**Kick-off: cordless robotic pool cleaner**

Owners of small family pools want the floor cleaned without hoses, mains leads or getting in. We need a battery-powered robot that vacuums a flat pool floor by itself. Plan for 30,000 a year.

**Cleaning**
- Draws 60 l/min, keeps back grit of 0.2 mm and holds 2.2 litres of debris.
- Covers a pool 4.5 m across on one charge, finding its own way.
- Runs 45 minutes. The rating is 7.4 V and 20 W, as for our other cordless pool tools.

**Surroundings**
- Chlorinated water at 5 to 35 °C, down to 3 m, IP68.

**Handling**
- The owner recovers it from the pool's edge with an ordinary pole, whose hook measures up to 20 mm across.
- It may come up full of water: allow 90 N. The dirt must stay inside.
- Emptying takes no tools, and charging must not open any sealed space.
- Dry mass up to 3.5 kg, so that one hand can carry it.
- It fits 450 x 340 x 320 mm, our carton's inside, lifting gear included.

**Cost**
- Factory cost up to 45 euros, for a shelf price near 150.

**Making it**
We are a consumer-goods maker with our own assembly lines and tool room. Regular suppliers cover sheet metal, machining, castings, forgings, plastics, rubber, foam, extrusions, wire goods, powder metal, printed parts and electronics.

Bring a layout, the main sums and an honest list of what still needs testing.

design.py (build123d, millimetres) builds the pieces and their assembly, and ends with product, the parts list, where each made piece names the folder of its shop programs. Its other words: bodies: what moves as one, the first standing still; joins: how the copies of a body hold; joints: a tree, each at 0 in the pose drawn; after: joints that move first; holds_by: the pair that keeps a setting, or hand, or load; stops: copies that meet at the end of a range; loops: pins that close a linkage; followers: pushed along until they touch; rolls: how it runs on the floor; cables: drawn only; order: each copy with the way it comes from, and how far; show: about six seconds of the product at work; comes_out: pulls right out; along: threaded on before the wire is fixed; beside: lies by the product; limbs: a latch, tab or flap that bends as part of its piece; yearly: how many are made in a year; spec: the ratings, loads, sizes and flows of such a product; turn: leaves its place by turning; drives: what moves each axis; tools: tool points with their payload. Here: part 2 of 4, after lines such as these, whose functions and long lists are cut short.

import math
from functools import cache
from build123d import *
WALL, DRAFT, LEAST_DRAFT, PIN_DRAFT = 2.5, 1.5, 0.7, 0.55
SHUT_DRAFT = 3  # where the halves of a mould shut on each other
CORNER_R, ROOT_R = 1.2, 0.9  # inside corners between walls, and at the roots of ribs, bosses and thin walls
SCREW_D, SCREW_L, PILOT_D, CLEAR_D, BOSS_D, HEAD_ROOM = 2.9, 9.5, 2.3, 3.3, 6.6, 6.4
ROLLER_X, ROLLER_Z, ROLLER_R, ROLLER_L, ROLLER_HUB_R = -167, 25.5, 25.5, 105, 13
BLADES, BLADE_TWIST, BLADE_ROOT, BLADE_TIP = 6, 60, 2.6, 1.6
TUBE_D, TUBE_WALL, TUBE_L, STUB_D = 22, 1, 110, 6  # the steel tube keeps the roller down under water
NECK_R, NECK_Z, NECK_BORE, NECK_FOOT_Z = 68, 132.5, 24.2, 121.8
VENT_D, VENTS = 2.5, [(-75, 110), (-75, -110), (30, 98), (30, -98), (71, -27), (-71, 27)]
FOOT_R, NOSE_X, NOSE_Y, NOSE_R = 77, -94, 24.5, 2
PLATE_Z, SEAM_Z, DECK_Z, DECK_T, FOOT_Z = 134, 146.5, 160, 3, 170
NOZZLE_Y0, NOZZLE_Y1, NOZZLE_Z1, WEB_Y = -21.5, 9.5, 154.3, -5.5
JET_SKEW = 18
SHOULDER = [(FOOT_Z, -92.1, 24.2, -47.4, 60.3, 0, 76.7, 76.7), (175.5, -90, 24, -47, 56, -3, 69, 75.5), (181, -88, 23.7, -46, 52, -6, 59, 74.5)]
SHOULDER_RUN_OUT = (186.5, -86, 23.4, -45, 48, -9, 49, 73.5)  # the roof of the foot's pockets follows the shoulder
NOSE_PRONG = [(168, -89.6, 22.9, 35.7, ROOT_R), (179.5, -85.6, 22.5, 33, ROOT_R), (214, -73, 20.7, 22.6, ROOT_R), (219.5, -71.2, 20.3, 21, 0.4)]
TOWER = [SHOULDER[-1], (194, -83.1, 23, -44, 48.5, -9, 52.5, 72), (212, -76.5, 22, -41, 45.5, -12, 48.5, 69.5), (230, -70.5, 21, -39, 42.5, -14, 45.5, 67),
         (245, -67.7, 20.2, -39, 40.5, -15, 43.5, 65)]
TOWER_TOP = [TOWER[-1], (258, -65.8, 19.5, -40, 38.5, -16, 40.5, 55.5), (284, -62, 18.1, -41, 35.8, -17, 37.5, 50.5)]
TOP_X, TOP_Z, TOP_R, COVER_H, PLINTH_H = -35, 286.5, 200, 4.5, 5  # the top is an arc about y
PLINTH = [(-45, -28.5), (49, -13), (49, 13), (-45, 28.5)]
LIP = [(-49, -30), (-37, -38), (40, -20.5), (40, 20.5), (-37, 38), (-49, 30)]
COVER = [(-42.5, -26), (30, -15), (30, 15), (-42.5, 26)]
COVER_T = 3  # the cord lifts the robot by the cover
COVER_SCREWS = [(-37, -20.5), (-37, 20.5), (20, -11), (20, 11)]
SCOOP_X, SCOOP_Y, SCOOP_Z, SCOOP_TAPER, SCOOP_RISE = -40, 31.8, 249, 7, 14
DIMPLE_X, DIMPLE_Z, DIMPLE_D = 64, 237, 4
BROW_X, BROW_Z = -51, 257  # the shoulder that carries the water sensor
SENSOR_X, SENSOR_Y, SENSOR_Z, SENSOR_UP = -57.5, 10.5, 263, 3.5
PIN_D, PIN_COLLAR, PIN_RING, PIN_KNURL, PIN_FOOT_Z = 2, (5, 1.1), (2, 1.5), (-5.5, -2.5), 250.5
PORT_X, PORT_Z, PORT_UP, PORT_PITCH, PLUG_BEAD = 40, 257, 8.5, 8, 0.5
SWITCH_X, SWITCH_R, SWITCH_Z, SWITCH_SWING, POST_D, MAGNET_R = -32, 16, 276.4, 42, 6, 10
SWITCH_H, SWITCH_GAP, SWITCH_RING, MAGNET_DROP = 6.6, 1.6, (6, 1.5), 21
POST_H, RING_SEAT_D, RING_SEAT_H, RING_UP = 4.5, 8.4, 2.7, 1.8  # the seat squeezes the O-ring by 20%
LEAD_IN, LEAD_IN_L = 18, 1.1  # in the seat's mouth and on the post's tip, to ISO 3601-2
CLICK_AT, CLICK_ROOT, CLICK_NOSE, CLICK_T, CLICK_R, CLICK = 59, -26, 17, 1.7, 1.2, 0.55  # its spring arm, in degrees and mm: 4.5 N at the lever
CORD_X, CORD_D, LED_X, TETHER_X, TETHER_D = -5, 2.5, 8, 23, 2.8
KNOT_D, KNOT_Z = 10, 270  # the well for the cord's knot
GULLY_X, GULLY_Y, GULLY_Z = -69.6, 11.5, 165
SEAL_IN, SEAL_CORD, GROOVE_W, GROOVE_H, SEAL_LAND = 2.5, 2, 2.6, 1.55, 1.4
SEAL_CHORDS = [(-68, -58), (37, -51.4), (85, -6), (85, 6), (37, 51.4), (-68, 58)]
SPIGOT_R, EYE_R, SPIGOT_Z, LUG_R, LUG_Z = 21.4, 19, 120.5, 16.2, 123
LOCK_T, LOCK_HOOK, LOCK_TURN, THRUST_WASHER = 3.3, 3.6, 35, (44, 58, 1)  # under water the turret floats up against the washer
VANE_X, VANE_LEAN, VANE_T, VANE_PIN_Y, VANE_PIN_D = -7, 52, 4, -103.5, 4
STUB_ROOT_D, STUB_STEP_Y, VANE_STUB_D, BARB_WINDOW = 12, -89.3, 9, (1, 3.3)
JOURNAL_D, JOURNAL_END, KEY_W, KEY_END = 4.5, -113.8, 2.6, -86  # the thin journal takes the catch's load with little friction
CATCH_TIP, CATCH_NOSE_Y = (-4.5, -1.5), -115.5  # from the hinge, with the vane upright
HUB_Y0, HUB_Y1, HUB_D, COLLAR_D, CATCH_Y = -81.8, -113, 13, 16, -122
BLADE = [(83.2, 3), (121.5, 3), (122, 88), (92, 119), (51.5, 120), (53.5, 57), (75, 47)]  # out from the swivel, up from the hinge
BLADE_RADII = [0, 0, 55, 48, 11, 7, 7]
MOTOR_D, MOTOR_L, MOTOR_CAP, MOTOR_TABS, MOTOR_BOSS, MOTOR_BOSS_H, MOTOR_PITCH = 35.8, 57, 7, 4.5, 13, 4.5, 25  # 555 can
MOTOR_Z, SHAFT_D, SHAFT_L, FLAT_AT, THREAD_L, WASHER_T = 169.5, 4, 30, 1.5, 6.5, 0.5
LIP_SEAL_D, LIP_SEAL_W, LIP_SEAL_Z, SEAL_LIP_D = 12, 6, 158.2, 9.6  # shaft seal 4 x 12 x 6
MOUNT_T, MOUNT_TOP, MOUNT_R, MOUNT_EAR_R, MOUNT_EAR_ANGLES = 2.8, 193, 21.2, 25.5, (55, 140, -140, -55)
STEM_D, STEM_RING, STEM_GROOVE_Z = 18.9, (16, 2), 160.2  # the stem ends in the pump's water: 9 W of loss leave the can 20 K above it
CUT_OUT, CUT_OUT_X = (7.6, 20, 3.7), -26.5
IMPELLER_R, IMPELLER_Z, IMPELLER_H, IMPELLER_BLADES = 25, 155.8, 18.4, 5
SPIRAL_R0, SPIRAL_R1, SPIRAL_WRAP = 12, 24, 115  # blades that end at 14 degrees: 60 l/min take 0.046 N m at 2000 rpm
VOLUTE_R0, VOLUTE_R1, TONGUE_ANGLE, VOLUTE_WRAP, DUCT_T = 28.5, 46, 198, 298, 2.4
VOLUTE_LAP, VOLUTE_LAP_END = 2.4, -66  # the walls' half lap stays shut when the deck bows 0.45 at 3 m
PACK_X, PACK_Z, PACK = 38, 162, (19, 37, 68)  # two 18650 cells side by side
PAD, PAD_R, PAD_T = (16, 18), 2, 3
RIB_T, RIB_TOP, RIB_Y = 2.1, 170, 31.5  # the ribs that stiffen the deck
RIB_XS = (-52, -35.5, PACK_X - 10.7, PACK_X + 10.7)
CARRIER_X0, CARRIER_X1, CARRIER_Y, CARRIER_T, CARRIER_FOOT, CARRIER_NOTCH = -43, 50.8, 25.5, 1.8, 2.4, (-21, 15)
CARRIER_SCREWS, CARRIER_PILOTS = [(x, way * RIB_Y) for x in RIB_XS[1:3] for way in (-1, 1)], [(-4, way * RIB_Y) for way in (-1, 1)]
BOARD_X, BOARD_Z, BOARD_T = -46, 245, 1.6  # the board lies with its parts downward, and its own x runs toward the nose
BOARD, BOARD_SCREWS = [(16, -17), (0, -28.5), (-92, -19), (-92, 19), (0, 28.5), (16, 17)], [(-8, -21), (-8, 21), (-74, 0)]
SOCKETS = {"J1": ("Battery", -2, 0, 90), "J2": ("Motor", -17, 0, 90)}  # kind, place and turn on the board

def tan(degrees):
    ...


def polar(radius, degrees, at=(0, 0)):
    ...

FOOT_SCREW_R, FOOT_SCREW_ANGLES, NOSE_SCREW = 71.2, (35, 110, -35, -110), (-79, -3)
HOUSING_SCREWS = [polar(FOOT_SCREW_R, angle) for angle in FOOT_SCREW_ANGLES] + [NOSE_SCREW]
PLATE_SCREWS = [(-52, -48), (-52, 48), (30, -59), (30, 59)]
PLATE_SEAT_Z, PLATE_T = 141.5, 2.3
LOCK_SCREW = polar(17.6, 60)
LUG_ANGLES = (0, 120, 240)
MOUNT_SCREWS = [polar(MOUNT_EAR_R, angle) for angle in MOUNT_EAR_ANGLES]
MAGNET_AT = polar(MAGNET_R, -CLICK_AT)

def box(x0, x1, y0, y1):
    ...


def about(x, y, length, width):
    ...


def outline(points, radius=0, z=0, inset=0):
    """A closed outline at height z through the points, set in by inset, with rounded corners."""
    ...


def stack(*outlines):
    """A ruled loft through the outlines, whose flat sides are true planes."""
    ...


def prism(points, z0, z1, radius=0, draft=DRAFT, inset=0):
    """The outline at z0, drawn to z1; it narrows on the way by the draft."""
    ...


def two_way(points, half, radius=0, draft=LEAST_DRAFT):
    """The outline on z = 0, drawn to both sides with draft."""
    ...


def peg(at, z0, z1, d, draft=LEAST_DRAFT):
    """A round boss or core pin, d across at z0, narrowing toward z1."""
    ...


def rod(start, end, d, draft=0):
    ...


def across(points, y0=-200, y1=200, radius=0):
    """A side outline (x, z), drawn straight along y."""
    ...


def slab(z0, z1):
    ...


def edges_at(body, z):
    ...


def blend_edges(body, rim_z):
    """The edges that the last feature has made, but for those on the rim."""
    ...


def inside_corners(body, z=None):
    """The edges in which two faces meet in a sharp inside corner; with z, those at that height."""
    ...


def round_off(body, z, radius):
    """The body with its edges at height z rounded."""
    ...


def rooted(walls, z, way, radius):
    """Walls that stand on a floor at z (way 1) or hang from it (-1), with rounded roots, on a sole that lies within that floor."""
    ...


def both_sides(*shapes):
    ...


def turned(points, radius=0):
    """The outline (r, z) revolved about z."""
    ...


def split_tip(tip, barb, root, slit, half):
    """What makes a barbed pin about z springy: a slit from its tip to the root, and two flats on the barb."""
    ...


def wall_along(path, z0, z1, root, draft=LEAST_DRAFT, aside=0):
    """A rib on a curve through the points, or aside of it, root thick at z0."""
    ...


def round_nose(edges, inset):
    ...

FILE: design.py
def foot_outline(z, inset=0, radius=FOOT_R):
    """The turret's foot: a circle drawn out to the nose."""
    r, x, y = radius - inset, NOSE_X + inset, NOSE_Y - inset * 0.48
    touch = polar(r, math.degrees(math.atan2(y, x) - math.acos(r / math.hypot(x, y))))
    a, b, c, d = Vector(x, -y, z), Vector(touch[0], -touch[1], z), Vector(*touch, z), Vector(x, y, z)
    return round_nose([Edge.make_line(a, b), Edge.make_three_point_arc(b, (r, 0, z), c), Edge.make_line(c, d), Edge.make_line(d, a)], inset)


def tower_outline(row, inset=0, drop=0):
    """A section of the housing: flat nose, two flat flanks and an oval back."""
    z, nose_x, nose_y, crease_x, crease_y, mid_x, half, tail_x = row
    z, half, length = z - drop, half - inset, tail_x - inset - mid_x
    crease = Vector(crease_x + 0.55 * inset, crease_y - 0.85 * inset, z)
    reach = (mid_x - crease.X) / math.sqrt(1 - (crease.Y / half) ** 2)
    start = math.degrees(math.atan2(crease.Y / half, (crease.X - mid_x) / reach))
    angles = [start, (start + 90) / 2, 90, 72, 54, 36, 18]
    side = [Vector(mid_x + (reach if a > 90 else length) * math.cos(math.radians(a)), half * math.sin(math.radians(a)), z) for a in angles]
    back = [Vector(p.X, -p.Y, z) for p in side] + [Vector(mid_x + length, 0, z)] + side[::-1]
    a, d = Vector(nose_x + inset, -nose_y + 0.48 * inset, z), Vector(nose_x + inset, nose_y - 0.48 * inset, z)
    return round_nose([Edge.make_line(a, back[0]), Edge.make_spline(back, parameters=list(range(len(back)))),
                       Edge.make_line(back[-1], d), Edge.make_line(d, a)], inset)


FOOT = [(DECK_Z, NOSE_X, NOSE_Y, -47.6, 60.5, 0, FOOT_R, FOOT_R), (GULLY_Z, NOSE_X + 0.1, NOSE_Y - 0.1, -47.5, 60.4, 0, FOOT_R - 0.13, FOOT_R - 0.13)]


@cache
def tower(inset=0):
    """The housing's lofted body, before its top is shaped."""
    drop = 0.6 * inset
    rings = [tower_outline(row, inset * 0.95, drop) for row in FOOT + SHOULDER + TOWER[1:] + TOWER_TOP[1:]]
    lofts = [stack(*rings[:3]), Solid.make_loft(rings[2:5]), Solid.make_loft(rings[4:-2]), stack(*rings[-3:])]
    levels = [row[0] - drop for row in (SHOULDER[0], TOWER[0], TOWER_TOP[0])]
    skin = [f for loft in lofts for f in loft.faces() if not (f.bounding_box().size.Z < 0.01 and any(abs(f.center().Z - z) < 0.01 for z in levels))]
    return Solid(Shell(skin)).fix()


def under_top(depth, tilt=0, y=0):
    """All that lies more than depth under the arc of the turret's top; tilted about x, it bevels a lip at y."""
    drum = rod((TOP_X, y - 120, TOP_Z - TOP_R), (TOP_X, y + 120, TOP_Z - TOP_R), 2 * (TOP_R - depth))
    return drum.rotate(Axis((TOP_X, 0, TOP_Z - TOP_R), (0, 1, 0)), 90).rotate(Axis((0, y, TOP_Z - depth), (1, 0, 0)), tilt)


def top_at(x, depth=0):
    return TOP_Z - TOP_R + math.sqrt((TOP_R - depth) ** 2 - (x - TOP_X) ** 2)


def finger_scoop(inset=0):
    """The grip in the +y side of the housing; its floor rises toward the back."""
    side = outline([(SCOOP_Y + 25, SCOOP_Z - 36), (SCOOP_Y + 0.6, SCOOP_Z), (SCOOP_Y - 0.8, 295), (SCOOP_Y + 25, 295)], [0, 14, 0, 0], 0, -inset)
    hollow = Solid.extrude(Plane.YZ.offset(-70) * Face(side), (150, 0, 0)).rotate(Axis((SCOOP_X, 0, SCOOP_Z), (0, 1, 0)), -SCOOP_RISE)
    return hollow.rotate(Axis((SCOOP_X, SCOOP_Y, 0), (0, 0, 1)), -SCOOP_TAPER)


def gully(inset=0):
    """The channel down the housing's nose."""
    return round_off(prism(box(-110, GULLY_X, -GULLY_Y, GULLY_Y), GULLY_Z - inset, 240, 2, -LEAST_DRAFT, -inset), GULLY_Z - inset, ROOT_R + inset / 2)


def switch_well(inset=0):
    """The hollow for the switch and its lever."""
    top = TOP_Z + 2
    with BuildPart() as well:
        add(peg((SWITCH_X, 0), SWITCH_Z - inset, top, 2 * (SWITCH_R + SWITCH_GAP + inset), -1))
        apex = (SWITCH_X + (1.6 + inset) / math.sin(math.radians(SWITCH_SWING)), 0)  # the lever stops on the sides of this fan
        add(prism([apex, *(polar(42, 180 + way * SWITCH_SWING, apex) for way in (-1, 1))], SWITCH_Z - inset, top, draft=-1))
        floor = SWITCH_Z - MAGNET_DROP - 0.5 - inset  # a trough brings the magnet near the reed contact
        ring = peg((SWITCH_X, 0), floor, SWITCH_Z + 1, 2 * (MAGNET_R + 5 + inset), -1) - peg((SWITCH_X, 0), floor, SWITCH_Z + 1, 2 * (MAGNET_R - 4.9 - inset), 1)
        trough = ring & prism(box(SWITCH_X + 2.4, 0, -30, 30), floor, SWITCH_Z + 1, 0, -1, -inset)
        add(trough if inset else trough.fillet(ROOT_R, [edge for edge in trough.edges() if edge.center().Z < SWITCH_Z]))
    return well.part


def dimples(inset=0):
    """The well for the cord's knot, and the blind hole in the housing's back."""
    return [round_off(peg((CORD_X, 0), KNOT_Z - inset, TOP_Z, KNOT_D + 2 * inset, -1), KNOT_Z - inset, ROOT_R + inset),
            peg((DIMPLE_X, 0), DIMPLE_Z - inset, TOP_Z, DIMPLE_D + 2 * inset, -1)]


def switch_post():
    """The O-ring lies on its collar."""
    r, tip, rim, collar = POST_D / 2, POST_D / 2 - LEAD_IN_L * tan(LEAD_IN), RING_SEAT_D / 2 - 0.2, 2 * RING_UP - RING_SEAT_H
    return Pos(SWITCH_X, 0, SWITCH_Z) * turned([(0, -1), (rim, -1), (rim, collar), (r, collar), (r, POST_H - LEAD_IN_L), (tip, POST_H), (0, POST_H)],
                                               [0, 0, 0.2, 0, 0.5, 0.2, 0])


def click_beads():
    """The switch's nose rests behind one of these at each end of its swing."""
    return [peg(polar(SWITCH_R + 0.7 + CLICK_R, CLICK_AT + CLICK_NOSE + way * (SWITCH_SWING - 5.4), (SWITCH_X, 0)), SWITCH_Z, SWITCH_Z + 4, 2 * CLICK_R)
            for way in (-1, 1)]


def port(inset=0):
    """The keyed pocket of the charging pins: square at -y, round at +y."""
    pocket = prism(about(PORT_X, 0, 8.4, PORT_PITCH + 8.4), PORT_Z - inset, TOP_Z, [1, 1, 4, 4], -1, -inset)
    return pocket if inset else round_off(pocket, PORT_Z, ROOT_R)


def brow(inset=0):
    """The shelf for the water sensor, between the tops of the two flanks."""
    if inset:
        return prism(box(-90, BROW_X, -45, 45), BROW_Z - inset, TOP_Z + 2, 1, -1, -inset)
    return round_off(prism([(-80, -10), (BROW_X, -25), (BROW_X, 25), (-80, 10)], BROW_Z, TOP_Z + 2, 1.5, -1), BROW_Z, ROOT_R)


@cache
def housing_body(inset=0):
    """The turret housing as a solid; with an inset, the room inside it."""
    with BuildPart() as body:
        add(tower(inset))
        add(both_sides(finger_scoop(inset)), mode=Mode.SUBTRACT)
        if inset:
            fillet([edge for edge in blend_edges(body, TOWER_TOP[-1][0] - 0.6 * inset) if edge.center().X < SCOOP_X], CORNER_R + 0.3)
        add(under_top(COVER_H + PLINTH_H + inset) + slab(100, 230), mode=Mode.INTERSECT)
        plinth = prism(PLINTH, 255 - inset, TOP_Z, [3 + inset / 2, 8, 8, 3 + inset / 2], 1, inset * 1.05 - 0.3) & under_top(COVER_H + inset)
        if inset:
            fillet(body.faces().sort_by(Axis.Z)[-1].edges(), ROOT_R)
            add(plinth.fillet(ROOT_R, plinth.faces().sort_by(Axis.Z)[-1].edges()))
        else:
            add(plinth)
            fillet(body.edges(Select.NEW), ROOT_R)
            add(across([(-80, BROW_Z - 4), (-66.5, BROW_Z - 1), (-62, 267), (BROW_X, 271.5), (BROW_X + 0.5, 295), (-80, 295)],
                       radius=[0, 0, 10, 0, 0, 0]), mode=Mode.SUBTRACT)
        front = brow(inset) + switch_well(inset)
        if inset:
            front = front.fillet(ROOT_R, inside_corners(front, SWITCH_Z - inset))
        add([front, gully(inset), port(inset), *dimples(inset)], mode=Mode.SUBTRACT)
        if inset:
            fillet([edge for edge in edges_at(body, BROW_Z - inset) if edge.center().X < BROW_X], ROOT_R)
    return body.part


def seal_plan(inset, z0, z1, draft=0):
    """The line of the housing's O-ring, set in, and drawn from z0 to z1."""
    sections = []
    for z, far in ((z0, inset), (z1, inset + abs(z1 - z0) * tan(draft))):
        with BuildSketch() as plan:
            add(Face(foot_outline(0, SEAL_IN + far)))
            add(Face(outline(SEAL_CHORDS, 0, 0, far)), mode=Mode.INTERSECT)
            fillet(plan.vertices(), 10 - far)
        sections.append(Pos(0, 0, z) * plan.face().outer_wire())
    return stack(*sections) if draft else Solid.extrude(Face(sections[0]), (0, 0, z1 - z0))


def wet_pockets():
    """Where the housing's foot is cored out outside the seal."""
    land = prism(SEAL_CHORDS, DECK_Z - 3, 190, [0, 10, 0, 0, 10, 0], -LEAST_DRAFT, -SEAL_LAND)
    crescent = prism(box(-44.5, 90, 23, 90), DECK_Z - 3, 190, draft=LEAST_DRAFT) - land
    with BuildPart() as side:
        add(Solid.make_loft([tower_outline(row, 0.95 * WALL, 0.6 * WALL) for row in SHOULDER + [SHOULDER_RUN_OUT]]) & crescent)
        fillet([edge for edge in side.edges() if edge.center().Z > FOOT_Z + 2], ROOT_R)
        add(tower(WALL) & crescent & slab(DECK_Z - 3, FOOT_Z - 0.6 * WALL))
    back, sections = SEAL_CHORDS[0][0] - SEAL_LAND, []
    for z, front, y0, y1, radius in NOSE_PRONG:
        x, y = back - 0.1 - (z - DECK_Z + 3) * tan(PIN_DRAFT), GULLY_Y + WALL + 0.1 + (z - GULLY_Z + WALL) * tan(LEAST_DRAFT)
        sections.append(outline([(front, y), (x, y), (x, y1), (front, y0)], radius, z))
    with BuildPart() as nose:
        add(prism(box(-100, back, -36, 36), DECK_Z - 3, NOSE_PRONG[0][0] + 0.2, 1, PIN_DRAFT))
        add(gully(WALL), mode=Mode.SUBTRACT)
        fillet(nose.edges(Select.NEW), ROOT_R)
        add(tower(WALL), mode=Mode.INTERSECT)
        add(both_sides(stack(*sections)))
    return [*both_sides(side.part), nose.part]


def seam_notches(z, places, high=1.5):
    """Notches in a rim that let air and water out of the foot."""
    return [Pos(*at, z) * Rot(0, 0, turn) * prism(about(0, 0, 7, 5), -0.01, high, draft=8) for at, turn in places]


HOUSING_NOTCHES = [((NOSE_X, way * 13), 0) for way in (-1, 1)] + [(polar(FOOT_R, a), a) for a in (118, -118, 75, -75)]
FOOT_VENTS = [(-32, 65), (-32, -65), (28, 64), (28, -64)]
DECK_VENTS = [(8, 66), (8, -66)]  # outside the seal, they let the air out of the foot
SENSOR_PLACES = [(SENSOR_X, way * SENSOR_Y) for way in (-1, 1)]
PORT_PLACES = [(PORT_X, way * PORT_PITCH / 2) for way in (-1, 1)]
COVER_SEATS = [top_at(x) - 2.4 for x, _ in COVER_SCREWS]
LED_SEAT_Z = top_at(LED_X, COVER_H) - 1
PIN_SEATS = [(*at, SENSOR_Z) for at in SENSOR_PLACES] + [(*at, PORT_Z) for at in PORT_PLACES]
PACK_TOP = PACK_Z + PACK[2]


def roof_lining():
    """The plinth's roof from inside, with the bosses for the cover and the window, and the walls of the wells, all with rounded roots."""
    wall = WALL + 0.1
    with BuildPart() as lining:
        add(prism(box(-60, PORT_X - 8, -35, 35), PORT_Z, TOP_Z + 3, draft=0) - under_top(COVER_H + wall))
        add([peg(at, TOP_Z, seat - SCREW_L - 2.6, BOSS_D + 0.2) for at, seat in zip(COVER_SCREWS, COVER_SEATS)]
            + [peg((LED_X, 0), TOP_Z, LED_SEAT_Z - 5, 8.1), prism(box(CORD_X, LED_X, -1.6, 1.6), TOP_Z, LED_SEAT_Z - 4.5, draft=LEAST_DRAFT)]
            + [peg((SWITCH_X, 0), SWITCH_Z - 2, TOP_Z + 2, 2 * (SWITCH_R + SWITCH_GAP + wall), -1), dimples(wall)[0],
               prism(box(SWITCH_X, CORD_X, -5.6, 5.6), TOP_Z, SWITCH_Z - 1.5, draft=LEAST_DRAFT)])
        fillet([edge for edge in inside_corners(lining) if abs((edge @ 0.5).Z - top_at((edge @ 0.5).X, COVER_H + wall)) < 0.01], ROOT_R)
        add(prism(PLINTH, PORT_Z, TOP_Z, [3, 8, 8, 3], 1, WALL / 2) & under_top(COVER_H + 1), mode=Mode.INTERSECT)
    return lining.part


@cache
def make_housing():
    with BuildPart() as housing:
        add(housing_body())
        lip = prism(LIP, 255, TOP_Z, 3, 2, -0.7) & under_top(COVER_H + PLINTH_H + 0.3)
        add(both_sides(lip.split(Plane.XZ.offset(-12), Keep.BOTTOM) - under_top(COVER_H + PLINTH_H + 3.8, 14, 37) - slab(200, 262) - switch_well(0.5)))
        add((housing_body(WALL) & seal_plan(SEAL_LAND, DECK_Z - 3, TOP_Z, 0.55)) - roof_lining(), mode=Mode.SUBTRACT)
        add(wet_pockets(), mode=Mode.SUBTRACT)
        # water sensor: two bosses with a rib between them
        rib = prism(box(-66, BROW_X + 1, -1.1, 1.1), BROW_Z - 1, 273, draft=1) & across(
            [(-65.3, 250), (-64, 265), (BROW_X - 2, 272), (BROW_X + 2, 272), (BROW_X + 2, 250)], radius=[0, 9, 0, 0, 0])
        sensor = rooted([rib, *(peg(at, BROW_Z - 1, SENSOR_Z, 7.6, 3) for at in SENSOR_PLACES)], BROW_Z, 1, ROOT_R)
        add(sensor & prism(box(-65.7, BROW_X + 1.5, -16, 16), BROW_Z - 0.5, TOP_Z, draft=0))
        # posts for the switch and the plug's tether
        add([switch_post(), peg((TETHER_X, 0), top_at(TETHER_X, COVER_H + 1.5), top_at(TETHER_X, 2.5), TETHER_D, 0), *click_beads()])
        # bosses for the charging pins and the inner base
        add([peg(at, PORT_Z - 1, PIN_FOOT_Z + 0.7, 6.6) for at in PORT_PLACES])
        half = [(FOOT_SCREW_R - BOSS_D / 2, BOSS_D / 2), (FOOT_R - 2.9, BOSS_D / 2), (FOOT_R - 2.9, BOSS_D / 2 + 1.6), (FOOT_R, BOSS_D / 2 + 1.6)]
        foot_boss = prism(half + [(x, -y) for x, y in half[::-1]], 180, DECK_Z, [3.2, ROOT_R, 0, 0, 0, 0, ROOT_R, 3.2], LEAST_DRAFT)
        add([foot_boss.rotate(Axis.Z, angle) & tower(1) for angle in FOOT_SCREW_ANGLES] + [peg(NOSE_SCREW, GULLY_Z + 4.5, DECK_Z, BOSS_D, -LEAST_DRAFT)])
        fillet([*inside_corners(housing, GULLY_Z), *inside_corners(housing, DIMPLE_Z)], ROOT_R)
        fillet(inside_corners(housing, PORT_Z - WALL), 0.6)
        holes = [peg(at, TOP_Z, seat - SCREW_L - 0.9, PILOT_D, 0) for at, seat in zip(COVER_SCREWS, COVER_SEATS)]
        holes += [peg(at, DECK_Z, DECK_Z + 7.6, PILOT_D, 0) for at in HOUSING_SCREWS]
        holes += [peg(at, z, PIN_FOOT_Z, PIN_D - 0.03, 0) for *at, z in PIN_SEATS]
        holes += [peg(at, z, z - 1.4 * PIN_RING[1], PIN_D + 1.6 * PIN_RING[1], 0) for *at, z in PIN_SEATS]
        holes += [peg((LED_X, 0), LED_SEAT_Z, TOP_Z, 6.3, 0), peg((LED_X, 0), LED_SEAT_Z - 6, TOP_Z, 4.1, 0)]
        holes += [peg((SWITCH_X, 0), SWITCH_Z - 3, SWITCH_Z + 2, 2.6, 0), *(peg(at, 183, 168, VENT_D, 0) for at in FOOT_VENTS)]
        add(holes + seam_notches(DECK_Z, HOUSING_NOTCHES), mode=Mode.SUBTRACT)
    return housing.part


def cover_body(inset=0):
    with BuildPart() as body:
        add(prism(COVER, 265, TOP_Z + 1, 3, 2, inset - 0.5) & under_top(inset))
        add(peg((SWITCH_X - 28.5, 0), 264, TOP_Z + 2, 2 * (24 + inset), -2), mode=Mode.SUBTRACT)
    return body.part


def cover_reliefs():
    """Where the cover clears the switch, the plug's tether and its post."""
    return [peg((SWITCH_X, 0), 270, SWITCH_Z + SWITCH_H + 0.4, 2 * SWITCH_R + 1.2), prism(about(COVER[1][0], 0, 8, 6), 268, 290, draft=1) & under_top(COVER_H - 1.9),
            prism(about(TETHER_X, 0, 9, 8), 268, 290, 2, 1) & under_top(COVER_H - 2.5)]


@cache
def make_cover():
    with BuildPart() as cover:
        add(cover_body())
        add(cover_body(COVER_T), mode=Mode.SUBTRACT)
        add([peg(at, TOP_Z, 268, HEAD_ROOM + 2.4) & cover_body(0.6) for at in COVER_SCREWS])
        add([rib & cover_body(0.6) for rib in (peg((CORD_X, 0), TOP_Z, 275, 7),
                                               prism(about(CORD_X, 0, 1.6, 60), TOP_Z, 275))])  # they carry the cord's knot
        add(under_top(COVER_H), mode=Mode.SUBTRACT)
        add([peg(at, seat, TOP_Z + 1, HEAD_ROOM - 0.4, -1) for at, seat in zip(COVER_SCREWS, COVER_SEATS)], mode=Mode.SUBTRACT)
        add([peg(at, 265, TOP_Z, CLEAR_D, 0) for at in COVER_SCREWS] + [peg((CORD_X, 0), 270, TOP_Z + 1, CORD_D + 0.8, 0)], mode=Mode.SUBTRACT)
        add(prism(about(LED_X, 0, 11, 5.5), 272, TOP_Z + 1, 1, -2), mode=Mode.SUBTRACT)
        add(cover_reliefs(), mode=Mode.SUBTRACT)
    return cover.part


def click_slot():
    """Frees a part of the switch's rim as a spring arm."""
    r, end = SWITCH_R - CLICK_T, CLICK_NOSE + 5
    arc = Rot(0, 0, CLICK_ROOT) * Solid.revolve(Plane.XZ * Face(outline([(r - 1.5, -1), (r, -1), (r - 0.15, SWITCH_H + 1), (r - 1.35, SWITCH_H + 1)])),
                                                end - CLICK_ROOT + 3, Axis.Z)
    return arc + Rot(0, 0, end) * prism(box(r - 1.8, SWITCH_R + 2, 0, 2.1), -1, SWITCH_H + 1, draft=SHUT_DRAFT)


def ring_seat():
    """The switch's bore: a lead-in with rounded edges, the O-ring's seat, and the guide on the post."""
    r, mouth, guide, roof = RING_SEAT_D / 2, RING_SEAT_D / 2 + LEAD_IN_L * tan(LEAD_IN), POST_D / 2 + 0.2, POST_H + 0.2
    return turned([(0, -1), (mouth + 0.5, -1), (mouth + 0.5, 0), (mouth, 0), (r, LEAD_IN_L), (r, RING_SEAT_H), (guide, RING_SEAT_H), (guide - 0.03, roof), (0, roof)],
                  [0, 0, 0, 0.2, 0.5, 0.3, 0, 0, 0])


@cache
def make_switch():
    """The spring arm lies toward +x; the magnet lies opposite the lever."""
    lever = prism(box(-23, -12.5, -1.55, 1.55), 0, 14, 1.2, 1) & across([(-24, -1), (-12, -1), (-12, 8.5), (-20, 13.4), (-24, 13.4)])
    with BuildPart() as switch:
        add(turned([(0, 0), (SWITCH_R, 0), (SWITCH_R - 0.15, SWITCH_H), (0, SWITCH_H)], [0, 0, 1, 0]))
        add(peg((0, 0), 0, SWITCH_H - 2.2, 2 * SWITCH_R - 4, 1), mode=Mode.SUBTRACT)
        add([peg((0, 0), SWITCH_H - 2, 0, 12.2), peg(MAGNET_AT, SWITCH_H - 2, -MAGNET_DROP, 9.2)])
        add(peg(polar(SWITCH_R + 0.7 + CLICK - CLICK_R, CLICK_NOSE), 0, 4, 2 * CLICK_R))
        add([ring_seat(), click_slot(),
             peg(MAGNET_AT, -MAGNET_DROP, 3.6 - MAGNET_DROP, 6.25), peg(MAGNET_AT, 3 - MAGNET_DROP, SWITCH_H - 2.2, 5.2)], mode=Mode.SUBTRACT)
        add(Rot(0, 0, -CLICK_AT) * lever - peg((0, 0), -1, SWITCH_H - 1, 2 * SWITCH_R - 2, 0))
    return switch.part


@cache
def make_plug():
    """The rubber cap of the charging port, with its tether."""
    cap = 5.5
    with BuildPart() as plug:
        add(prism([(33, -11.5), (48, -10), (48, 10), (33, 11.5)], 258, TOP_Z, 4, 1, -0.3) & under_top(COVER_H - cap))
        add([prism(box(46, 52.5, -3, 3), 255, TOP_Z, 2.5, 1) & under_top(COVER_H - 1.8),
             prism(box(TETHER_X - 3.4, 35, -2.7, 2.7), 265, TOP_Z, 2, 0) & under_top(COVER_H - 1.6)])
        add(under_top(COVER_H), mode=Mode.SUBTRACT)
        add(port(-0.05) & under_top(COVER_H - 1) - slab(0, PORT_Z + 2))
        add([port(PLUG_BEAD) & slab(PORT_Z + up, PORT_Z + up + 1.2) for up in (3.5, 6)])  # two sealing beads
        hollow = prism(about(PORT_X, 0, 4.4, PORT_PITCH + 4.4), PORT_Z, TOP_Z, 2, 0) & under_top(COVER_H - cap + 2.4)
        add([hollow, peg((TETHER_X, 0), 260, TOP_Z, TETHER_D - 0.4, 0)], mode=Mode.SUBTRACT)
    return plug.part


def make_window():
    """A light pipe; the origin is under its flange."""
    with BuildPart() as window:
        add(turned([(0, BOARD_Z + 2.5 - LED_SEAT_Z), (1.7, BOARD_Z + 2.5 - LED_SEAT_Z), (2, -3), (2, 0), (3, 0), (2.95, 1.8), (0, 1.8)]))
    return window.part


def sealed_pin(seat, up):
    """The origin is under its collar, which shuts an O-ring in; the knurl on its shank is drawn smooth"""
    r, collar, high, foot = PIN_D / 2, PIN_COLLAR[0] / 2, PIN_COLLAR[1], PIN_FOOT_Z - seat
    with BuildPart() as pin:
        add(turned([(0, foot), (r, foot), (r, 0), (collar, 0), (collar, high), (r, high), (r, up), (0, up)], [0, 0.3, 0, 0.3, 0.3, 0.2, 0.5, 0]))
    return pin.part


def make_contact_pin():
    return sealed_pin(PORT_Z, PORT_UP)

def make_sensor_pin():
    return sealed_pin(SENSOR_Z, SENSOR_UP)


def make_spring_contact():
    """It is drawn in one piece, pressed from its free 7 mm to its fitted height"""
    high = PIN_FOOT_Z - BOARD_Z
    with BuildPart() as contact:
        add(turned([(0, 0), (1.9, 0), (1.9, 4.4), (1.5, 4.4), (1.5, high), (0, high)], [0, 0, 0.2, 0, 0.2, 0]))
    return contact.part


def toward_nozzle(y, start=NOSE_X + 1.2):
    """The last two points of a wall that meets the nose at y, at the jet's skew."""
    return [(x, y - (x - NOSE_X) * tan(JET_SKEW)) for x in (start + 10, start)]


def volute_lines():
    """The middle lines of the spiral wall round the impeller, which runs on to the nozzle, and of the duct's other wall; both start at the tongue."""
    spiral = [polar(VOLUTE_R0 + (VOLUTE_R1 - VOLUTE_R0) * k / 12, TONGUE_ANGLE - VOLUTE_WRAP * k / 12) for k in range(13)]
    aside = DUCT_T / 2 + 0.5
    return spiral + [(-32, -42.6), (-55, -36), *toward_nozzle(NOZZLE_Y0 - aside)], [spiral[0], (-45, -5.2), (-64, 1), *toward_nozzle(NOZZLE_Y1 + aside)]


def volute_walls(z0, z1):
    corner = prism([(-90.5, -24.6), (-84.5, -26.6), (-85.5, -29.6)], z0, z1, draft=LEAST_DRAFT)  # fills the wedge between the duct and the rim
    return [*(wall_along(line, z0, z1, DUCT_T) for line in volute_lines()), peg(volute_lines()[0][0], z0, z1, DUCT_T + 1), corner]


def lap_zone(more=0):
    """Where the volute's walls overlap under the seam: between the tongue and the nose."""
    low = SEAM_Z - VOLUTE_LAP - more
    return prism(box(VOLUTE_LAP_END - more, 60, -60, 60), SEAM_Z, low, draft=0) - peg(volute_lines()[0][0], SEAM_Z, low, 9 - 2 * more, 0)


def lap_halves(side, draft):
    """One half of each volute wall's thickness under the seam, and 0.1 more."""
    return [wall_along(line, SEAM_Z, SEAM_Z - VOLUTE_LAP - 1, 2, draft, side * 0.9) for line in volute_lines()]


def nozzle():
    """The opening in the nose, half in the bottom plate and half in the inner base."""
    low = PLATE_Z + PLATE_T + 0.2
    taper = (SEAM_Z - low) * tan(SHUT_DRAFT)
    opening = [(NOZZLE_Y0 + taper, low), (NOZZLE_Y1 - taper, low), (NOZZLE_Y1, SEAM_Z), (NOZZLE_Y1 - taper, NOZZLE_Z1),
               (NOZZLE_Y0 + taper, NOZZLE_Z1), (NOZZLE_Y0, SEAM_Z)]
    way = Vector(1, -tan(JET_SKEW))
    start = Plane(Vector(NOSE_X, 0) - way * 4, x_dir=(0, 1, 0), z_dir=(1, 0, 0))
    return Solid.extrude(start * Face(outline(opening, [1.5, 1.5, 0, 1.5, 1.5, 0])), way * 8)


def nozzle_web():
    return wall_along([(-66, WEB_Y + (NOSE_X + 66) * tan(JET_SKEW)), *toward_nozzle(WEB_Y, NOSE_X + 1.1)], PLATE_Z + 1.5, NOZZLE_Z1 - 0.3, DUCT_T)


RING_Y0, RING_Y1, RING_D = -79, -81.4, 19
STUB_END = -110.5
STUB_CORES = [(-81.9, -87.3, STUB_ROOT_D), (-90.5, -99, VANE_STUB_D)]


def stub_holes():
    """The cored pockets in the vane's stub, and the hole for its pin."""
    side = Plane((VANE_X - 7, 0, SEAM_Z), x_dir=(0, 1, 0), z_dir=(1, 0, 0))
    cores = [side * prism(box(y1, y0, 2.7 - d / 2, d / 2 - 2.7), 0, 4.3 + d / 2, 1) for y0, y1, d in STUB_CORES]
    return cores + [rod((VANE_X - 7, VANE_PIN_Y, SEAM_Z), (VANE_X + BARB_WINDOW[0], VANE_PIN_Y, SEAM_Z), VANE_PIN_D + 0.1)]


def barb_window():
    """The slot through the stub in which the pin's barbs open."""
    plan = box(VANE_X + BARB_WINDOW[0], VANE_X + BARB_WINDOW[1], VANE_PIN_Y - 2.8, VANE_PIN_Y + 2.8)
    return Pos(0, 0, SEAM_Z) * two_way(plan, 6, draft=-LEAST_DRAFT)


def stub_key(more=0):
    """The rib under the stub's root; with the pin it stops the vane's swing. The origin is on the hinge."""
    return prism(box(-KEY_W / 2 - more, KEY_W / 2 + more, KEY_END - 6 * more, RING_Y1 + 1), -4.5, -COLLAR_D / 2 - 20 * more, draft=1)


def deck_ribs():
    """They stiffen the deck against the pool's pressure, and cradle the pack; with them, the socket and the bosses for the motor mount and the carrier."""
    ribs = [about(x, 0, RIB_T, 130) for x in RIB_XS] + [about(0, way * RIB_Y, 170, RIB_T) for way in (-1, 1)]
    ribs += [about(PACK_X, way * (PACK[1] + RIB_T + 0.3) / 2, PACK[0] + 2, RIB_T) for way in (-1, 1)]
    walls = [prism(rib, DECK_Z, RIB_TOP, draft=LEAST_DRAFT) for rib in ribs]
    walls += [prism(about(PACK_X, y, PACK[0] + 2, RIB_T), DECK_Z, PACK_Z) for y in (-9, 9)]
    with BuildPart() as deck:
        add([slab(DECK_Z - 1, DECK_Z), *walls, peg((0, 0), DECK_Z, SOCKET_TOP, 2 * SOCKET_R + 5.2)])
        add([peg(at, DECK_Z, top, BOSS_D + 0.2) for places, top in ((MOUNT_SCREWS, MOUNT_UNDER), (CARRIER_SCREWS, RIB_TOP)) for at in places])
        fillet(inside_corners(deck), ROOT_R)
        add(seal_plan(SEAL_LAND + 0.8, DECK_Z - 1, RIB_TOP + 1, 10), mode=Mode.INTERSECT)
    return deck.part


def saddle(side, inset=0):
    """The half round on the rim that the vane's stub grows from: side 1 above the seam, -1 under it."""
    end = RING_Y0 + 0.2 + inset if side < 0 else RING_Y0 - 0.5 * (not inset)
    half = rod((VANE_X, -66, SEAM_Z), (VANE_X, end, SEAM_Z), RING_D - 0.4 - 2 * inset)
    return half & slab(*sorted((SEAM_Z - side * bool(inset), SEAM_Z + 20 * side)))


BASE_NOTCHES = [((NOSE_X, 16), 0)] + [(polar(FOOT_R, a), a) for a in (122, -122)]


@cache
def make_inner_base():
    under = DECK_Z - DECK_T
    with BuildPart() as base:
        add(stack(foot_outline(SEAM_Z, -0.2), foot_outline(DECK_Z)))
        add(saddle(1))
        add([round_off(stack(foot_outline(SEAM_Z, 2.1), foot_outline(under, PLATE_T)), under, CORNER_R), saddle(1, PLATE_T)], mode=Mode.SUBTRACT)
        # the volute's upper half, and the bosses for the bottom plate
        bosses = [peg(at, under, PLATE_SEAT_Z + PLATE_T, BOSS_D + 0.2) for at in PLATE_SCREWS]
        add(rooted(volute_walls(under + 0.5, SEAM_Z - VOLUTE_LAP) + bosses, under, -1, CORNER_R) & stack(foot_outline(PLATE_Z, 0.7), foot_outline(DECK_Z, 0.7)))
        add([prism(box(-100, 60, -60, 60), SEAM_Z, PLATE_Z, draft=0) - lap_zone() - [peg(at, SEAM_Z, PLATE_Z, BOSS_D + 1, 0) for at in PLATE_SCREWS],
             *lap_halves(1, -LEAST_DRAFT)], mode=Mode.SUBTRACT)
        add(nozzle(), mode=Mode.SUBTRACT)
        ring = turned([(0, -RING_Y0), (1, -RING_Y0), (RING_D / 2, 0.15 - RING_Y0), (RING_D / 2, -RING_Y1 - 0.15), (0, -RING_Y1)])
        add(Location((VANE_X, 0, SEAM_Z), (90, 0, 90)) * ring)
        add([rod((VANE_X, RING_Y1 + 1, SEAM_Z), (VANE_X, end, SEAM_Z), d) for end, d in ((STUB_STEP_Y, STUB_ROOT_D), (STUB_END, VANE_STUB_D))])
        chamfer(base.faces().sort_by(Axis.Y)[0].edges(), 0.6)
        add([rod((VANE_X, STUB_END, SEAM_Z), (VANE_X, JOURNAL_END, SEAM_Z), JOURNAL_D), Pos(VANE_X, 0, SEAM_Z) * stub_key()])
        chamfer(base.faces().sort_by(Axis.Y)[0].edges(), 0.4)
        add([*stub_holes(), barb_window()], mode=Mode.SUBTRACT)
        add(deck_ribs())
        # pilots for the housing and the carrier, the O-ring's groove
        add(seal_plan(SEAL_LAND + 0.25, DECK_Z, DECK_Z + 2, 8) - seal_plan(SEAL_LAND + 1.9, DECK_Z - 1, DECK_Z + 3))
        add([peg(at, RIB_TOP, RIB_TOP + CARRIER_FOOT, RIB_T - 0.3, 2) for at in CARRIER_PILOTS])
        add(turned([(0, under), (SOCKET_R + 2, under), (SOCKET_R, under + 2), (SOCKET_R, SOCKET_TOP - 0.7), (SOCKET_R + 0.4, SOCKET_TOP), (0, SOCKET_TOP)]),
            mode=Mode.SUBTRACT)
        holes = [peg(at, RIB_TOP, foot, PILOT_D + 0.1, PIN_DRAFT) for places, foot in ((MOUNT_SCREWS, DECK_Z - 1), (CARRIER_SCREWS, DECK_Z)) for at in places]
        holes += [peg(at, PLATE_SEAT_Z + PLATE_T, under - 1.5, PILOT_D, PIN_DRAFT) for at in PLATE_SCREWS]
        holes += [peg(at, under, end, d, 0) for at in HOUSING_SCREWS for end, d in ((DECK_Z, CLEAR_D), (under - CORNER_R, HEAD_ROOM - 0.4))]
        holes += [peg(at, under, DECK_Z, VENT_D, 0) for at in DECK_VENTS]
        groove = seal_plan(-GROOVE_W / 2, DECK_Z - GROOVE_H, DECK_Z + 1) - seal_plan(GROOVE_W / 2, DECK_Z - GROOVE_H, DECK_Z + 1)
        add([*holes, groove, *seam_notches(SEAM_Z, BASE_NOTCHES)], mode=Mode.SUBTRACT)
    return base.part


def plate_body(inset=0):
    rows = [(PLATE_Z + inset, 0.5 + inset, 63 + 0.6 * inset), (PLATE_Z + 3.5 + 0.6 * inset, 0.3 + inset, 70 + 0.1 * inset),
            (PLATE_Z + 7.5 + 0.3 * inset, 0.15 + inset, 74.5), (SEAM_Z + bool(inset), inset, FOOT_R - 0.4)]
    return stack(*(foot_outline(z, far, r) for z, far, r in rows))


def plate_drains():
    return [peg(polar(71.2, angle), PLATE_Z, SEAM_Z - 2, 5.8, SHUT_DRAFT) for angle in (120, -120, 25, -25)]


def lock_lug(angle):
    """A ledge in the spigot's bore that a hook of the locking plate turns over."""
    sector = [(0, 0), polar(30, angle - 13), polar(30, angle + 13)]
    return turned(box(LUG_R, EYE_R + 1, SPIGOT_Z, LUG_Z)) & prism(sector, SPIGOT_Z - 1, LUG_Z + 1, draft=0)


@cache
def make_bottom_plate():
    floor = PLATE_Z + PLATE_T
    with BuildPart() as plate:
        add([plate_body(), saddle(-1) - slab(0, PLATE_Z + 3.6)])
        add([plate_body(PLATE_T), saddle(-1, PLATE_T)], mode=Mode.SUBTRACT)
        add(rooted(volute_walls(floor - 0.5, SEAM_Z), floor, 1, CORNER_R) & plate_body(0.7))
        add([nozzle(), *(half & lap_zone(0.3) for half in lap_halves(-1, LEAST_DRAFT))], mode=Mode.SUBTRACT)
        add(rooted([nozzle_web()], floor, 1, ROOT_R) & prism(box(NOSE_X + 0.7, -60, NOZZLE_Y0, NOZZLE_Y1), floor - 0.5, DECK_Z, draft=1))
        add([peg(at, PLATE_Z, SEAM_Z - 0.5, HEAD_ROOM + 5.4) & plate_body(0.8) for at in PLATE_SCREWS])
        add([peg(at, PLATE_Z - 1, PLATE_SEAT_Z, HEAD_ROOM + 1.8, 2) for at in PLATE_SCREWS], mode=Mode.SUBTRACT)
        add([peg(at, PLATE_SEAT_Z + PLATE_T, SEAM_Z, BOSS_D + 0.15, -4) for at in PLATE_SCREWS]
            + [peg(at, PLATE_Z, SEAM_Z, CLEAR_D, 0) for at in PLATE_SCREWS], mode=Mode.SUBTRACT)
        add(plate_drains(), mode=Mode.SUBTRACT)
        # spigot of the swivel with the twist lock's ledges and screw boss
        add(turned([(0, PLATE_Z + 1), (SPIGOT_R + 0.1, PLATE_Z + 1), (SPIGOT_R - 0.07, SPIGOT_Z + 0.7), (SPIGOT_R - 0.6, SPIGOT_Z), (0, SPIGOT_Z)]))
        fillet(inside_corners(plate, PLATE_Z), ROOT_R)
        add(peg((0, 0), SPIGOT_Z, floor + 1, 2 * EYE_R - 0.2, -LEAST_DRAFT), mode=Mode.SUBTRACT)
        add([lock_lug(a) for a in LUG_ANGLES] + [peg(LOCK_SCREW, SPIGOT_Z, SPIGOT_Z + 10.5, BOSS_D - 0.4)])
        add(peg(LOCK_SCREW, SPIGOT_Z, SPIGOT_Z + 8.4, PILOT_D, 0), mode=Mode.SUBTRACT)
    return plate.part


def lock_sector(angle, half):
    return prism([(0, 0), polar(40, angle - half), polar(40, angle + half)], SPIGOT_Z - 5, PLATE_Z, draft=0)


def lock_strip(angle, half, low):
    return Rot(0, 0, angle) * prism(box(5, 25, -half, half), low, PLATE_Z, draft=1)


@cache
def make_locking_plate():
    low, post = SPIGOT_Z - LOCK_T, LUG_R - 0.3
    with BuildPart() as plate:
        add(turned(box(EYE_R + 0.3, NECK_BORE + 7, low, SPIGOT_Z), [0, 0.6, 0, 0]))
        for angle in LUG_ANGLES:
            add(turned(box(post - LOCK_T, EYE_R + 1, low, SPIGOT_Z)) & lock_sector(angle, 30))
            add(turned([(post - LOCK_T, low), (post - 0.07, low), (post, LUG_Z + 0.1), (EYE_R - 0.4, LUG_Z + 0.1), (EYE_R - 0.5, LUG_Z + 2.5),
                        (post - LOCK_T + 0.1, LUG_Z + 2.5)]) & lock_strip(angle, LOCK_HOOK, low))
            add(turned([(post - 0.2, low - 1), (EYE_R, low - 1), (EYE_R, SPIGOT_Z), (post - 0.15, SPIGOT_Z)])
                & lock_strip(angle, LOCK_HOOK + 0.4, low - 1), mode=Mode.SUBTRACT)
            add(Rot(0, 0, angle + 30) * prism(box(EYE_R + 3, NECK_BORE + 6, -1, 1), low, low - 5, 0.6))
        add(peg(LOCK_SCREW, SPIGOT_Z, low, 8, 0))
        add(peg(LOCK_SCREW, SPIGOT_Z, low, CLEAR_D, 0), mode=Mode.SUBTRACT)
    return plate.part


def make_glide_ring():
    """The origin is under its flange; the chamfer of its bore clears the spigot's rounded root."""
    r, h = SPIGOT_R + 0.35, PLATE_Z - NECK_Z
    with BuildPart() as ring:
        add(turned([(r + 0.14, -10), (NECK_BORE - 0.7, -10), (NECK_BORE - 0.22, -9.3), (NECK_BORE - 0.1, 0), (33, 0), (33, h), (r + ROOT_R, h), (r, h - ROOT_R)],
                   [0, 0, 0, ROOT_R, 0, 0, 0, 0]))
    return ring.part


def washer(bore, outside, thick):
    with BuildPart() as ring:
        add(turned(box(bore / 2, outside / 2, 0, thick)))
    return ring.part


def make_thrust_washer():
    return washer(*THRUST_WASHER)


def vane_slot():
    """The slot in the hub that the pin runs in: its ends limit the swing."""
    r = VANE_PIN_D / 2 + 0.05
    ends = [(polar(r, a + way * 90), polar(14, a, polar(r, a + way * 90))) for a, way in ((180, 1), (180 - VANE_LEAN, -1))]
    root = polar(r / math.sin(math.radians(VANE_LEAN / 2)), -VANE_LEAN / 2)
    return across([root, ends[0][1], ends[1][1]], VANE_PIN_Y - r - 0.5, VANE_PIN_Y + r + 0.5)


def catch_pocket():
    return Plane((-9, (HUB_Y1 + CATCH_Y) / 2 - 0.4, 6.2), x_dir=(0, 1, 0), z_dir=(1, 0, 0)) * prism(about(0, 0, 4.6, 3.2), 0, 8.2, 0.6)


def vane_bore():
    """The vane runs on the stub's root and on its journal; between them it is clear. The key's slot lies in the collar."""
    steps = [(HUB_Y0 + 0.01, STUB_STEP_Y - 0.6, STUB_ROOT_D + 0.5), (HUB_Y0, STUB_END - 0.6, VANE_STUB_D + 1.1), (STUB_END, JOURNAL_END - 0.6, JOURNAL_D + 0.3)]
    ends = [stub_key(0.05).rotate(Axis.Y, VANE_LEAN * k / 3) for k in range(4)]
    key_slot = ends[0].fuse(*ends[1:]) & rod((0, HUB_Y0 + 0.01, 0), (0, KEY_END - 1, 0), COLLAR_D + 1)
    return key_slot.fuse(*(rod((0, y0, 0), (0, y1, 0), d, 0.5) for y0, y1, d in steps))


def nose_face():
    """The hub's end leans, because the halves of the mould shut on each other beside it"""
    return Plane((JOURNAL_D / 2, CATCH_NOSE_Y, 0), z_dir=(-tan(SHUT_DRAFT + 1), 1, 0))


@cache
def make_vane():
    """Upright; the hinge is the y axis, and y counts from the swivel."""
    plan = [(-y, z) for y, z in BLADE]
    with BuildPart() as vane:
        add(Plane.YZ * stack(*(outline(plan, BLADE_RADII, x, far)
                               for x, far in ((-VANE_T / 2, 1.2), (-VANE_T / 2 + 1, 0.15), (0, 0), (VANE_T / 2 - 1, 0.15), (VANE_T / 2, 1.2)))))
        add([rod((0, HUB_Y0, 0), (0, HUB_Y0 - 10, 0), COLLAR_D), rod((0, HUB_Y0 - 10, 0), (0, HUB_Y1, 0), HUB_D)])
        # laid back, the catch stands square and its corner bears on the stop's side; the jet's push on it helps the vane to rise
        u, w = CATCH_TIP
        catch = [(u, w), (u - 0.9, w), (-7.9, 2.6), (0.3, 9.6), (2.6, 8), (2.6, 0.65), (u + 0.15, 0.5)]
        add(across(catch, CATCH_Y, HUB_Y1 + 1.5, [0.15, 0.4, 0.6, 0, 0, 0.6, 0.3]) & Plane.YZ * two_way(box(CATCH_Y, HUB_Y1 + 1.5, -5, 15), 9, draft=1))
        add(rod((0, HUB_Y1, 0), (0, CATCH_NOSE_Y - 1, 0), 10).split(nose_face()))
        add([vane_bore(), vane_slot(), catch_pocket()], mode=Mode.SUBTRACT)
    return vane.part


def make_vane_pin():
    """The origin is on the hinge; the head is at +z."""
    r, barb, tip = VANE_PIN_D / 2, -BARB_WINDOW[0] - 0.15, 0.15 - BARB_WINDOW[1]
    with BuildPart() as pin:
        add(turned([(0, tip), (r - 0.3, tip), (r + 0.45, barb - 0.5), (r + 0.45, barb), (r, barb), (r, 8.7), (4, 8.7), (3.9, 10.8), (0, 11.2)], [0] * 7 + [1.4, 0]))
        add(split_tip(tip, barb + 0.2, 4, 1.2, 1.3), mode=Mode.SUBTRACT)
    return pin.part


def make_motor():
    """Its front face is on z = 0, the shaft points to -z."""
    with BuildPart() as motor:
        add(turned([(0, -MOTOR_BOSS_H), (MOTOR_BOSS / 2, -MOTOR_BOSS_H), (MOTOR_BOSS / 2, 0), (MOTOR_D / 2, 0), (MOTOR_D / 2, MOTOR_L - MOTOR_CAP),
                    (MOTOR_D / 2 - 0.5, MOTOR_L - MOTOR_CAP), (MOTOR_D / 2 - 0.5, MOTOR_L),
                    (MOTOR_BOSS / 2, MOTOR_L), (MOTOR_BOSS / 2, MOTOR_L + 3), (0, MOTOR_L + 3)], [0, 0.4, 0, 0.9, 0, 0, 0.5, 0, 0.5, 0]))
        add(peg((0, 0), -MOTOR_BOSS_H, MOTOR_L - 2, SHAFT_D + 0.04, 0), mode=Mode.SUBTRACT)
        with Locations((0, -12, MOTOR_L + MOTOR_TABS / 2), (0, 12, MOTOR_L + MOTOR_TABS / 2)):
            Box(3.6, 0.4, MOTOR_TABS)
        add([peg((0, way * MOTOR_PITCH / 2), 0, 4, 3, 0) for way in (-1, 1)], mode=Mode.SUBTRACT)
    return motor.part


MOUNT_UNDER, STEM_END, STEM_GROOVE_W = MOTOR_Z - MOUNT_T, DECK_Z - DECK_T, 1.35 * STEM_RING[1]
SOCKET_R, SOCKET_TOP = STEM_D / 2 + 0.1, MOUNT_UNDER - 2.7  # in the inner base, for the stem
PILOT_R, PILOT_END = MOTOR_BOSS / 2 + 0.02, MOTOR_Z - MOTOR_BOSS_H - 0.5
STEM_LINE = [(STEM_D / 2 - 0.5, STEM_END), (STEM_D / 2, STEM_END + 0.9), (STEM_D / 2, MOUNT_UNDER)]
BORE_LINE = [(PILOT_R + 0.4, MOTOR_Z), (PILOT_R, MOTOR_Z - 0.4), (PILOT_R, PILOT_END), (LIP_SEAL_D / 2, PILOT_END - 0.9), (LIP_SEAL_D / 2, LIP_SEAL_Z)]


def mount_body(stock=0):
    """The motor mount; with stock, as it is cast."""
    under, low, bore, r = MOUNT_UNDER, STEM_END, MOTOR_D / 2 + 0.15, STEM_D / 2
    stem, bores = STEM_LINE, BORE_LINE
    if stock:
        stem = [(r + stock, low), (r + stock + 0.3, under)]
        bores = [(MOTOR_BOSS / 2 - stock, MOTOR_Z), (LIP_SEAL_D / 2 - stock - 0.1, LIP_SEAL_Z)]
    with BuildPart() as mount:
        cup = [(MOUNT_R, under), (MOUNT_R - 0.5, MOUNT_TOP), (bore + (MOUNT_TOP - MOTOR_Z) * tan(2), MOUNT_TOP), (bore, MOTOR_Z)]
        bores = [*bores, (SEAL_LIP_D / 2 + 0.1, LIP_SEAL_Z), (SEAL_LIP_D / 2, low)]
        add(turned(stem + cup + bores, [0] * (len(stem) - 1) + [0.6 * bool(stock), 0, 0.5, 0.8, 0.8] + [0] * len(bores)))
        if not stock:
            add(turned(box(STEM_RING[0] / 2, r + 1, STEM_GROOVE_Z, STEM_GROOVE_Z + STEM_GROOVE_W)), mode=Mode.SUBTRACT)
        add([Rot(0, 0, angle) * prism(box(bore + 1, MOUNT_EAR_R + 3.8, -3.8, 3.8), under, MOTOR_Z, [0, 3.7, 3.7, 0], 3) for angle in MOUNT_EAR_ANGLES])
        add(prism(box(CUT_OUT_X - CUT_OUT[0] / 2 - 0.8, -bore - 1, -10.5, 10.5), under, MOTOR_Z, [2, 0, 0, 2], 3))
        add([peg(at, under, MOTOR_Z, CLEAR_D, -3) for at in MOUNT_SCREWS + [(0, way * MOTOR_PITCH / 2) for way in (-1, 1)]], mode=Mode.SUBTRACT)
    return mount.part


@cache
def make_motor_mount():
    """Its cup takes the can's heat through thermal paste, which is not drawn; the motor's pilot and the shaft seal sit in one bore"""
    return mount_body()


def make_cut_out():
    with BuildPart() as cut_out:
        Box(*CUT_OUT, align=(Align.CENTER, Align.CENTER, Align.MIN))
        fillet(cut_out.edges().filter_by(Axis.Y), 0.8)
    return cut_out.part


def make_motor_shaft():
    with BuildPart() as shaft:
        add([peg((0, 0), MOTOR_L - 2.1, THREAD_L - SHAFT_L, SHAFT_D, 0), peg((0, 0), THREAD_L - SHAFT_L, -SHAFT_L, 3, 0)])
        add(prism(box(FLAT_AT, 3, -3, 3), IMPELLER_Z + 0.1 - MOTOR_Z, THREAD_L - SHAFT_L, draft=0), mode=Mode.SUBTRACT)
    return shaft.part


def make_shaft_seal():
    """The sprung lip faces the water, at z = 0; lip and rubber case are drawn unsqueezed."""
    r, outer, w = SHAFT_D / 2, LIP_SEAL_D / 2 + 0.12, LIP_SEAL_W
    with BuildPart() as seal:
        add(turned([(outer - 1.3, 0), (outer - 0.4, 0), (outer, 0.7), (outer, w), (r + 0.7, w), (r + 0.6, w - 1.5), (r - 0.3, 1.6),
                    (r + 0.7, 0.5), (r + 1.7, 0.5), (r + 1.7, w - 1.5), (outer - 1.3, w - 1.5)]))
    return seal.part


HUB_LOW = MOTOR_Z - SHAFT_L + THREAD_L  # the shaft's shoulder: the nut clamps its washer against this, not against the impeller


@cache
def make_impeller():
    with BuildPart() as impeller:
        add(turned([(0, IMPELLER_Z), (IMPELLER_R + 2, IMPELLER_Z), (IMPELLER_R + 2, IMPELLER_Z - 2), (6.5, IMPELLER_Z - 2),
                    (5, IMPELLER_Z - 4.5), (4.6, HUB_LOW), (0, HUB_LOW)], [0, 0, 0, 2, 3, 0, 0]))
        spiral = [polar(SPIRAL_R0 + (SPIRAL_R1 - SPIRAL_R0) * k / 6, SPIRAL_WRAP * k / 6) for k in range(7)]
        blade = wall_along(spiral, IMPELLER_Z - 1.5, IMPELLER_Z - IMPELLER_H, 1.7)
        add([blade.rotate(Axis.Z, 360 * k / IMPELLER_BLADES) for k in range(IMPELLER_BLADES)])
        fillet(inside_corners(impeller), ROOT_R)
        add(peg((0, 0), IMPELLER_Z + 1, IMPELLER_Z - IMPELLER_H - 1, 2 * IMPELLER_R, 0), mode=Mode.INTERSECT)
        add(peg((0, 0), HUB_LOW, IMPELLER_Z, SHAFT_D + 0.1, 0) - prism(box(FLAT_AT + 0.05, 3, -3, 3), IMPELLER_Z, HUB_LOW, draft=0), mode=Mode.SUBTRACT)
    return impeller.part


CARRIER_ROOF = PACK_TOP + 0.7 * PAD_T
BOARD_POSTS = [(BOARD_X - x, y) for x, y in BOARD_SCREWS]


def carrier_body(inset=0):
    """A hood with an open, leaning front."""
    top = CARRIER_ROOF + CARRIER_T
    hood = prism(box(CARRIER_X0 - 10, CARRIER_X1, -CARRIER_Y, CARRIER_Y), top - inset, RIB_TOP - bool(inset), [0, 4, 4, 0], -1, inset)
    if not inset:
        hood = hood.fillet(ROOT_R + CARRIER_T, [edge for edge in edges_at(hood, top) if edge.center().X > CARRIER_X0])
    return hood.split(Plane((CARRIER_X0, 0, top), z_dir=(1, 0, -tan(SHUT_DRAFT))), Keep.TOP)


@cache
def make_carrier():
    """Stands over the motor, holds the pack down and carries the board, whose plugs hang free in its open front."""
    top, (notch_x, notch_y) = CARRIER_ROOF + CARRIER_T, CARRIER_NOTCH
    ribs = [about(RIB_XS[2], 0, 1.6, 2 * CARRIER_Y - 1), *(box(RIB_XS[2], CARRIER_X1 - 1, way * (PACK[1] / 2 + 0.2), way * (PACK[1] / 2 + 1.8)) for way in (-1, 1))]
    with BuildPart() as carrier:
        add([carrier_body(), prism(box(RIB_XS[1] - 4.5, RIB_XS[2] + 4.5, -RIB_Y - 4.5, RIB_Y + 4.5), RIB_TOP, RIB_TOP + CARRIER_FOOT, 4)])
        add([carrier_body(CARRIER_T), prism(box(CARRIER_X0 - 5, notch_x, -notch_y, notch_y), top + 1, top - 4, 3, 1)], mode=Mode.SUBTRACT)
        add([prism(rib, CARRIER_ROOF + 0.5, CARRIER_ROOF - 8, draft=1) for rib in ribs])
        add([peg(at, top - 1, BOARD_Z - BOARD_T, BOSS_D + 0.2) for at in BOARD_POSTS])
        fillet(inside_corners(carrier), ROOT_R)
        add([peg(at, BOARD_Z, top, PILOT_D, 0) for at in BOARD_POSTS], mode=Mode.SUBTRACT)
        add([peg(at, RIB_TOP, RIB_TOP + CARRIER_FOOT, d, 0) for places, d in ((CARRIER_SCREWS, CLEAR_D), (CARRIER_PILOTS, RIB_T - 0.1)) for at in places],
            mode=Mode.SUBTRACT)
    return carrier.part


def make_pack():
    with BuildPart() as pack:
        with BuildSketch():
            RectangleRounded(PACK[0], PACK[1], 9)
        extrude(amount=PACK[2])
        chamfer(pack.faces().filter_by(Plane.XY).edges(), 0.6)
    return pack.part


def make_pad():
    with BuildPart() as pad:
        with BuildSketch():
            RectangleRounded(*PAD, PAD_R)
        extrude(amount=PAD_T)
    return pad.part


def make_board():
    with BuildPart() as board:
        with BuildSketch():
            Polygon(*BOARD[::-1], align=None)
            with Locations(*BOARD_SCREWS):
                Circle(1.6, mode=Mode.SUBTRACT)
            with Locations(*[polar(along_row, turn, (x, y)) for kind, x, y, turn in SOCKETS.values() for along_row, _ in pins_of(kind)]):
                Circle(POST_HOLE / 2, mode=Mode.SUBTRACT)
        extrude(amount=BOARD_T)
    return board.part


@cache
def make_housing_seal():
    """The O-ring, laid along its groove and drawn unsqueezed; the housing presses it from 2 to 1.55."""
    with BuildPart() as seal:
        add(seal_plan(-1.05, DECK_Z - GROOVE_H, DECK_Z - GROOVE_H + SEAL_CORD))
        add(seal_plan(1.05, DECK_Z - 2, DECK_Z + 2), mode=Mode.SUBTRACT)
        fillet(seal.faces().filter_by(Plane.XY).edges(), 0.95)
    return seal.part


def roller_blade():
    section = Face(outline([(ROLLER_HUB_R - 1, -BLADE_ROOT / 2), (ROLLER_R, -BLADE_TIP / 2), (ROLLER_R, BLADE_TIP / 2), (ROLLER_HUB_R - 1, BLADE_ROOT / 2)],
                           [0, 0.7, 0.7, 0], -ROLLER_L / 2))
    return Solid.make_loft([Pos(0, 0, ROLLER_L * k / 6) * Rot(0, 0, BLADE_TWIST * k / 6) * section.outer_wire() for k in range(7)])


@cache
def make_roller():
    """The soft sleeve with its helical blades, about z."""
    with BuildPart() as roller:
        Cylinder(ROLLER_HUB_R, TUBE_L)
        blade = roller_blade() & turned(box(0, ROLLER_R + 0.4, 0.2 - ROLLER_L / 2, ROLLER_L / 2 - 0.2), [0, 4, 4, 0])
        add([blade.rotate(Axis.Z, 360 * k / BLADES) for k in range(BLADES)])
        Cylinder(TUBE_D / 2, TUBE_L, mode=Mode.SUBTRACT)
    return roller.part


def make_roller_tube():
    with BuildPart() as tube:
        Cylinder(TUBE_D / 2, TUBE_L)
        Cylinder(TUBE_D / 2 - TUBE_WALL, TUBE_L, mode=Mode.SUBTRACT)
    return tube.part
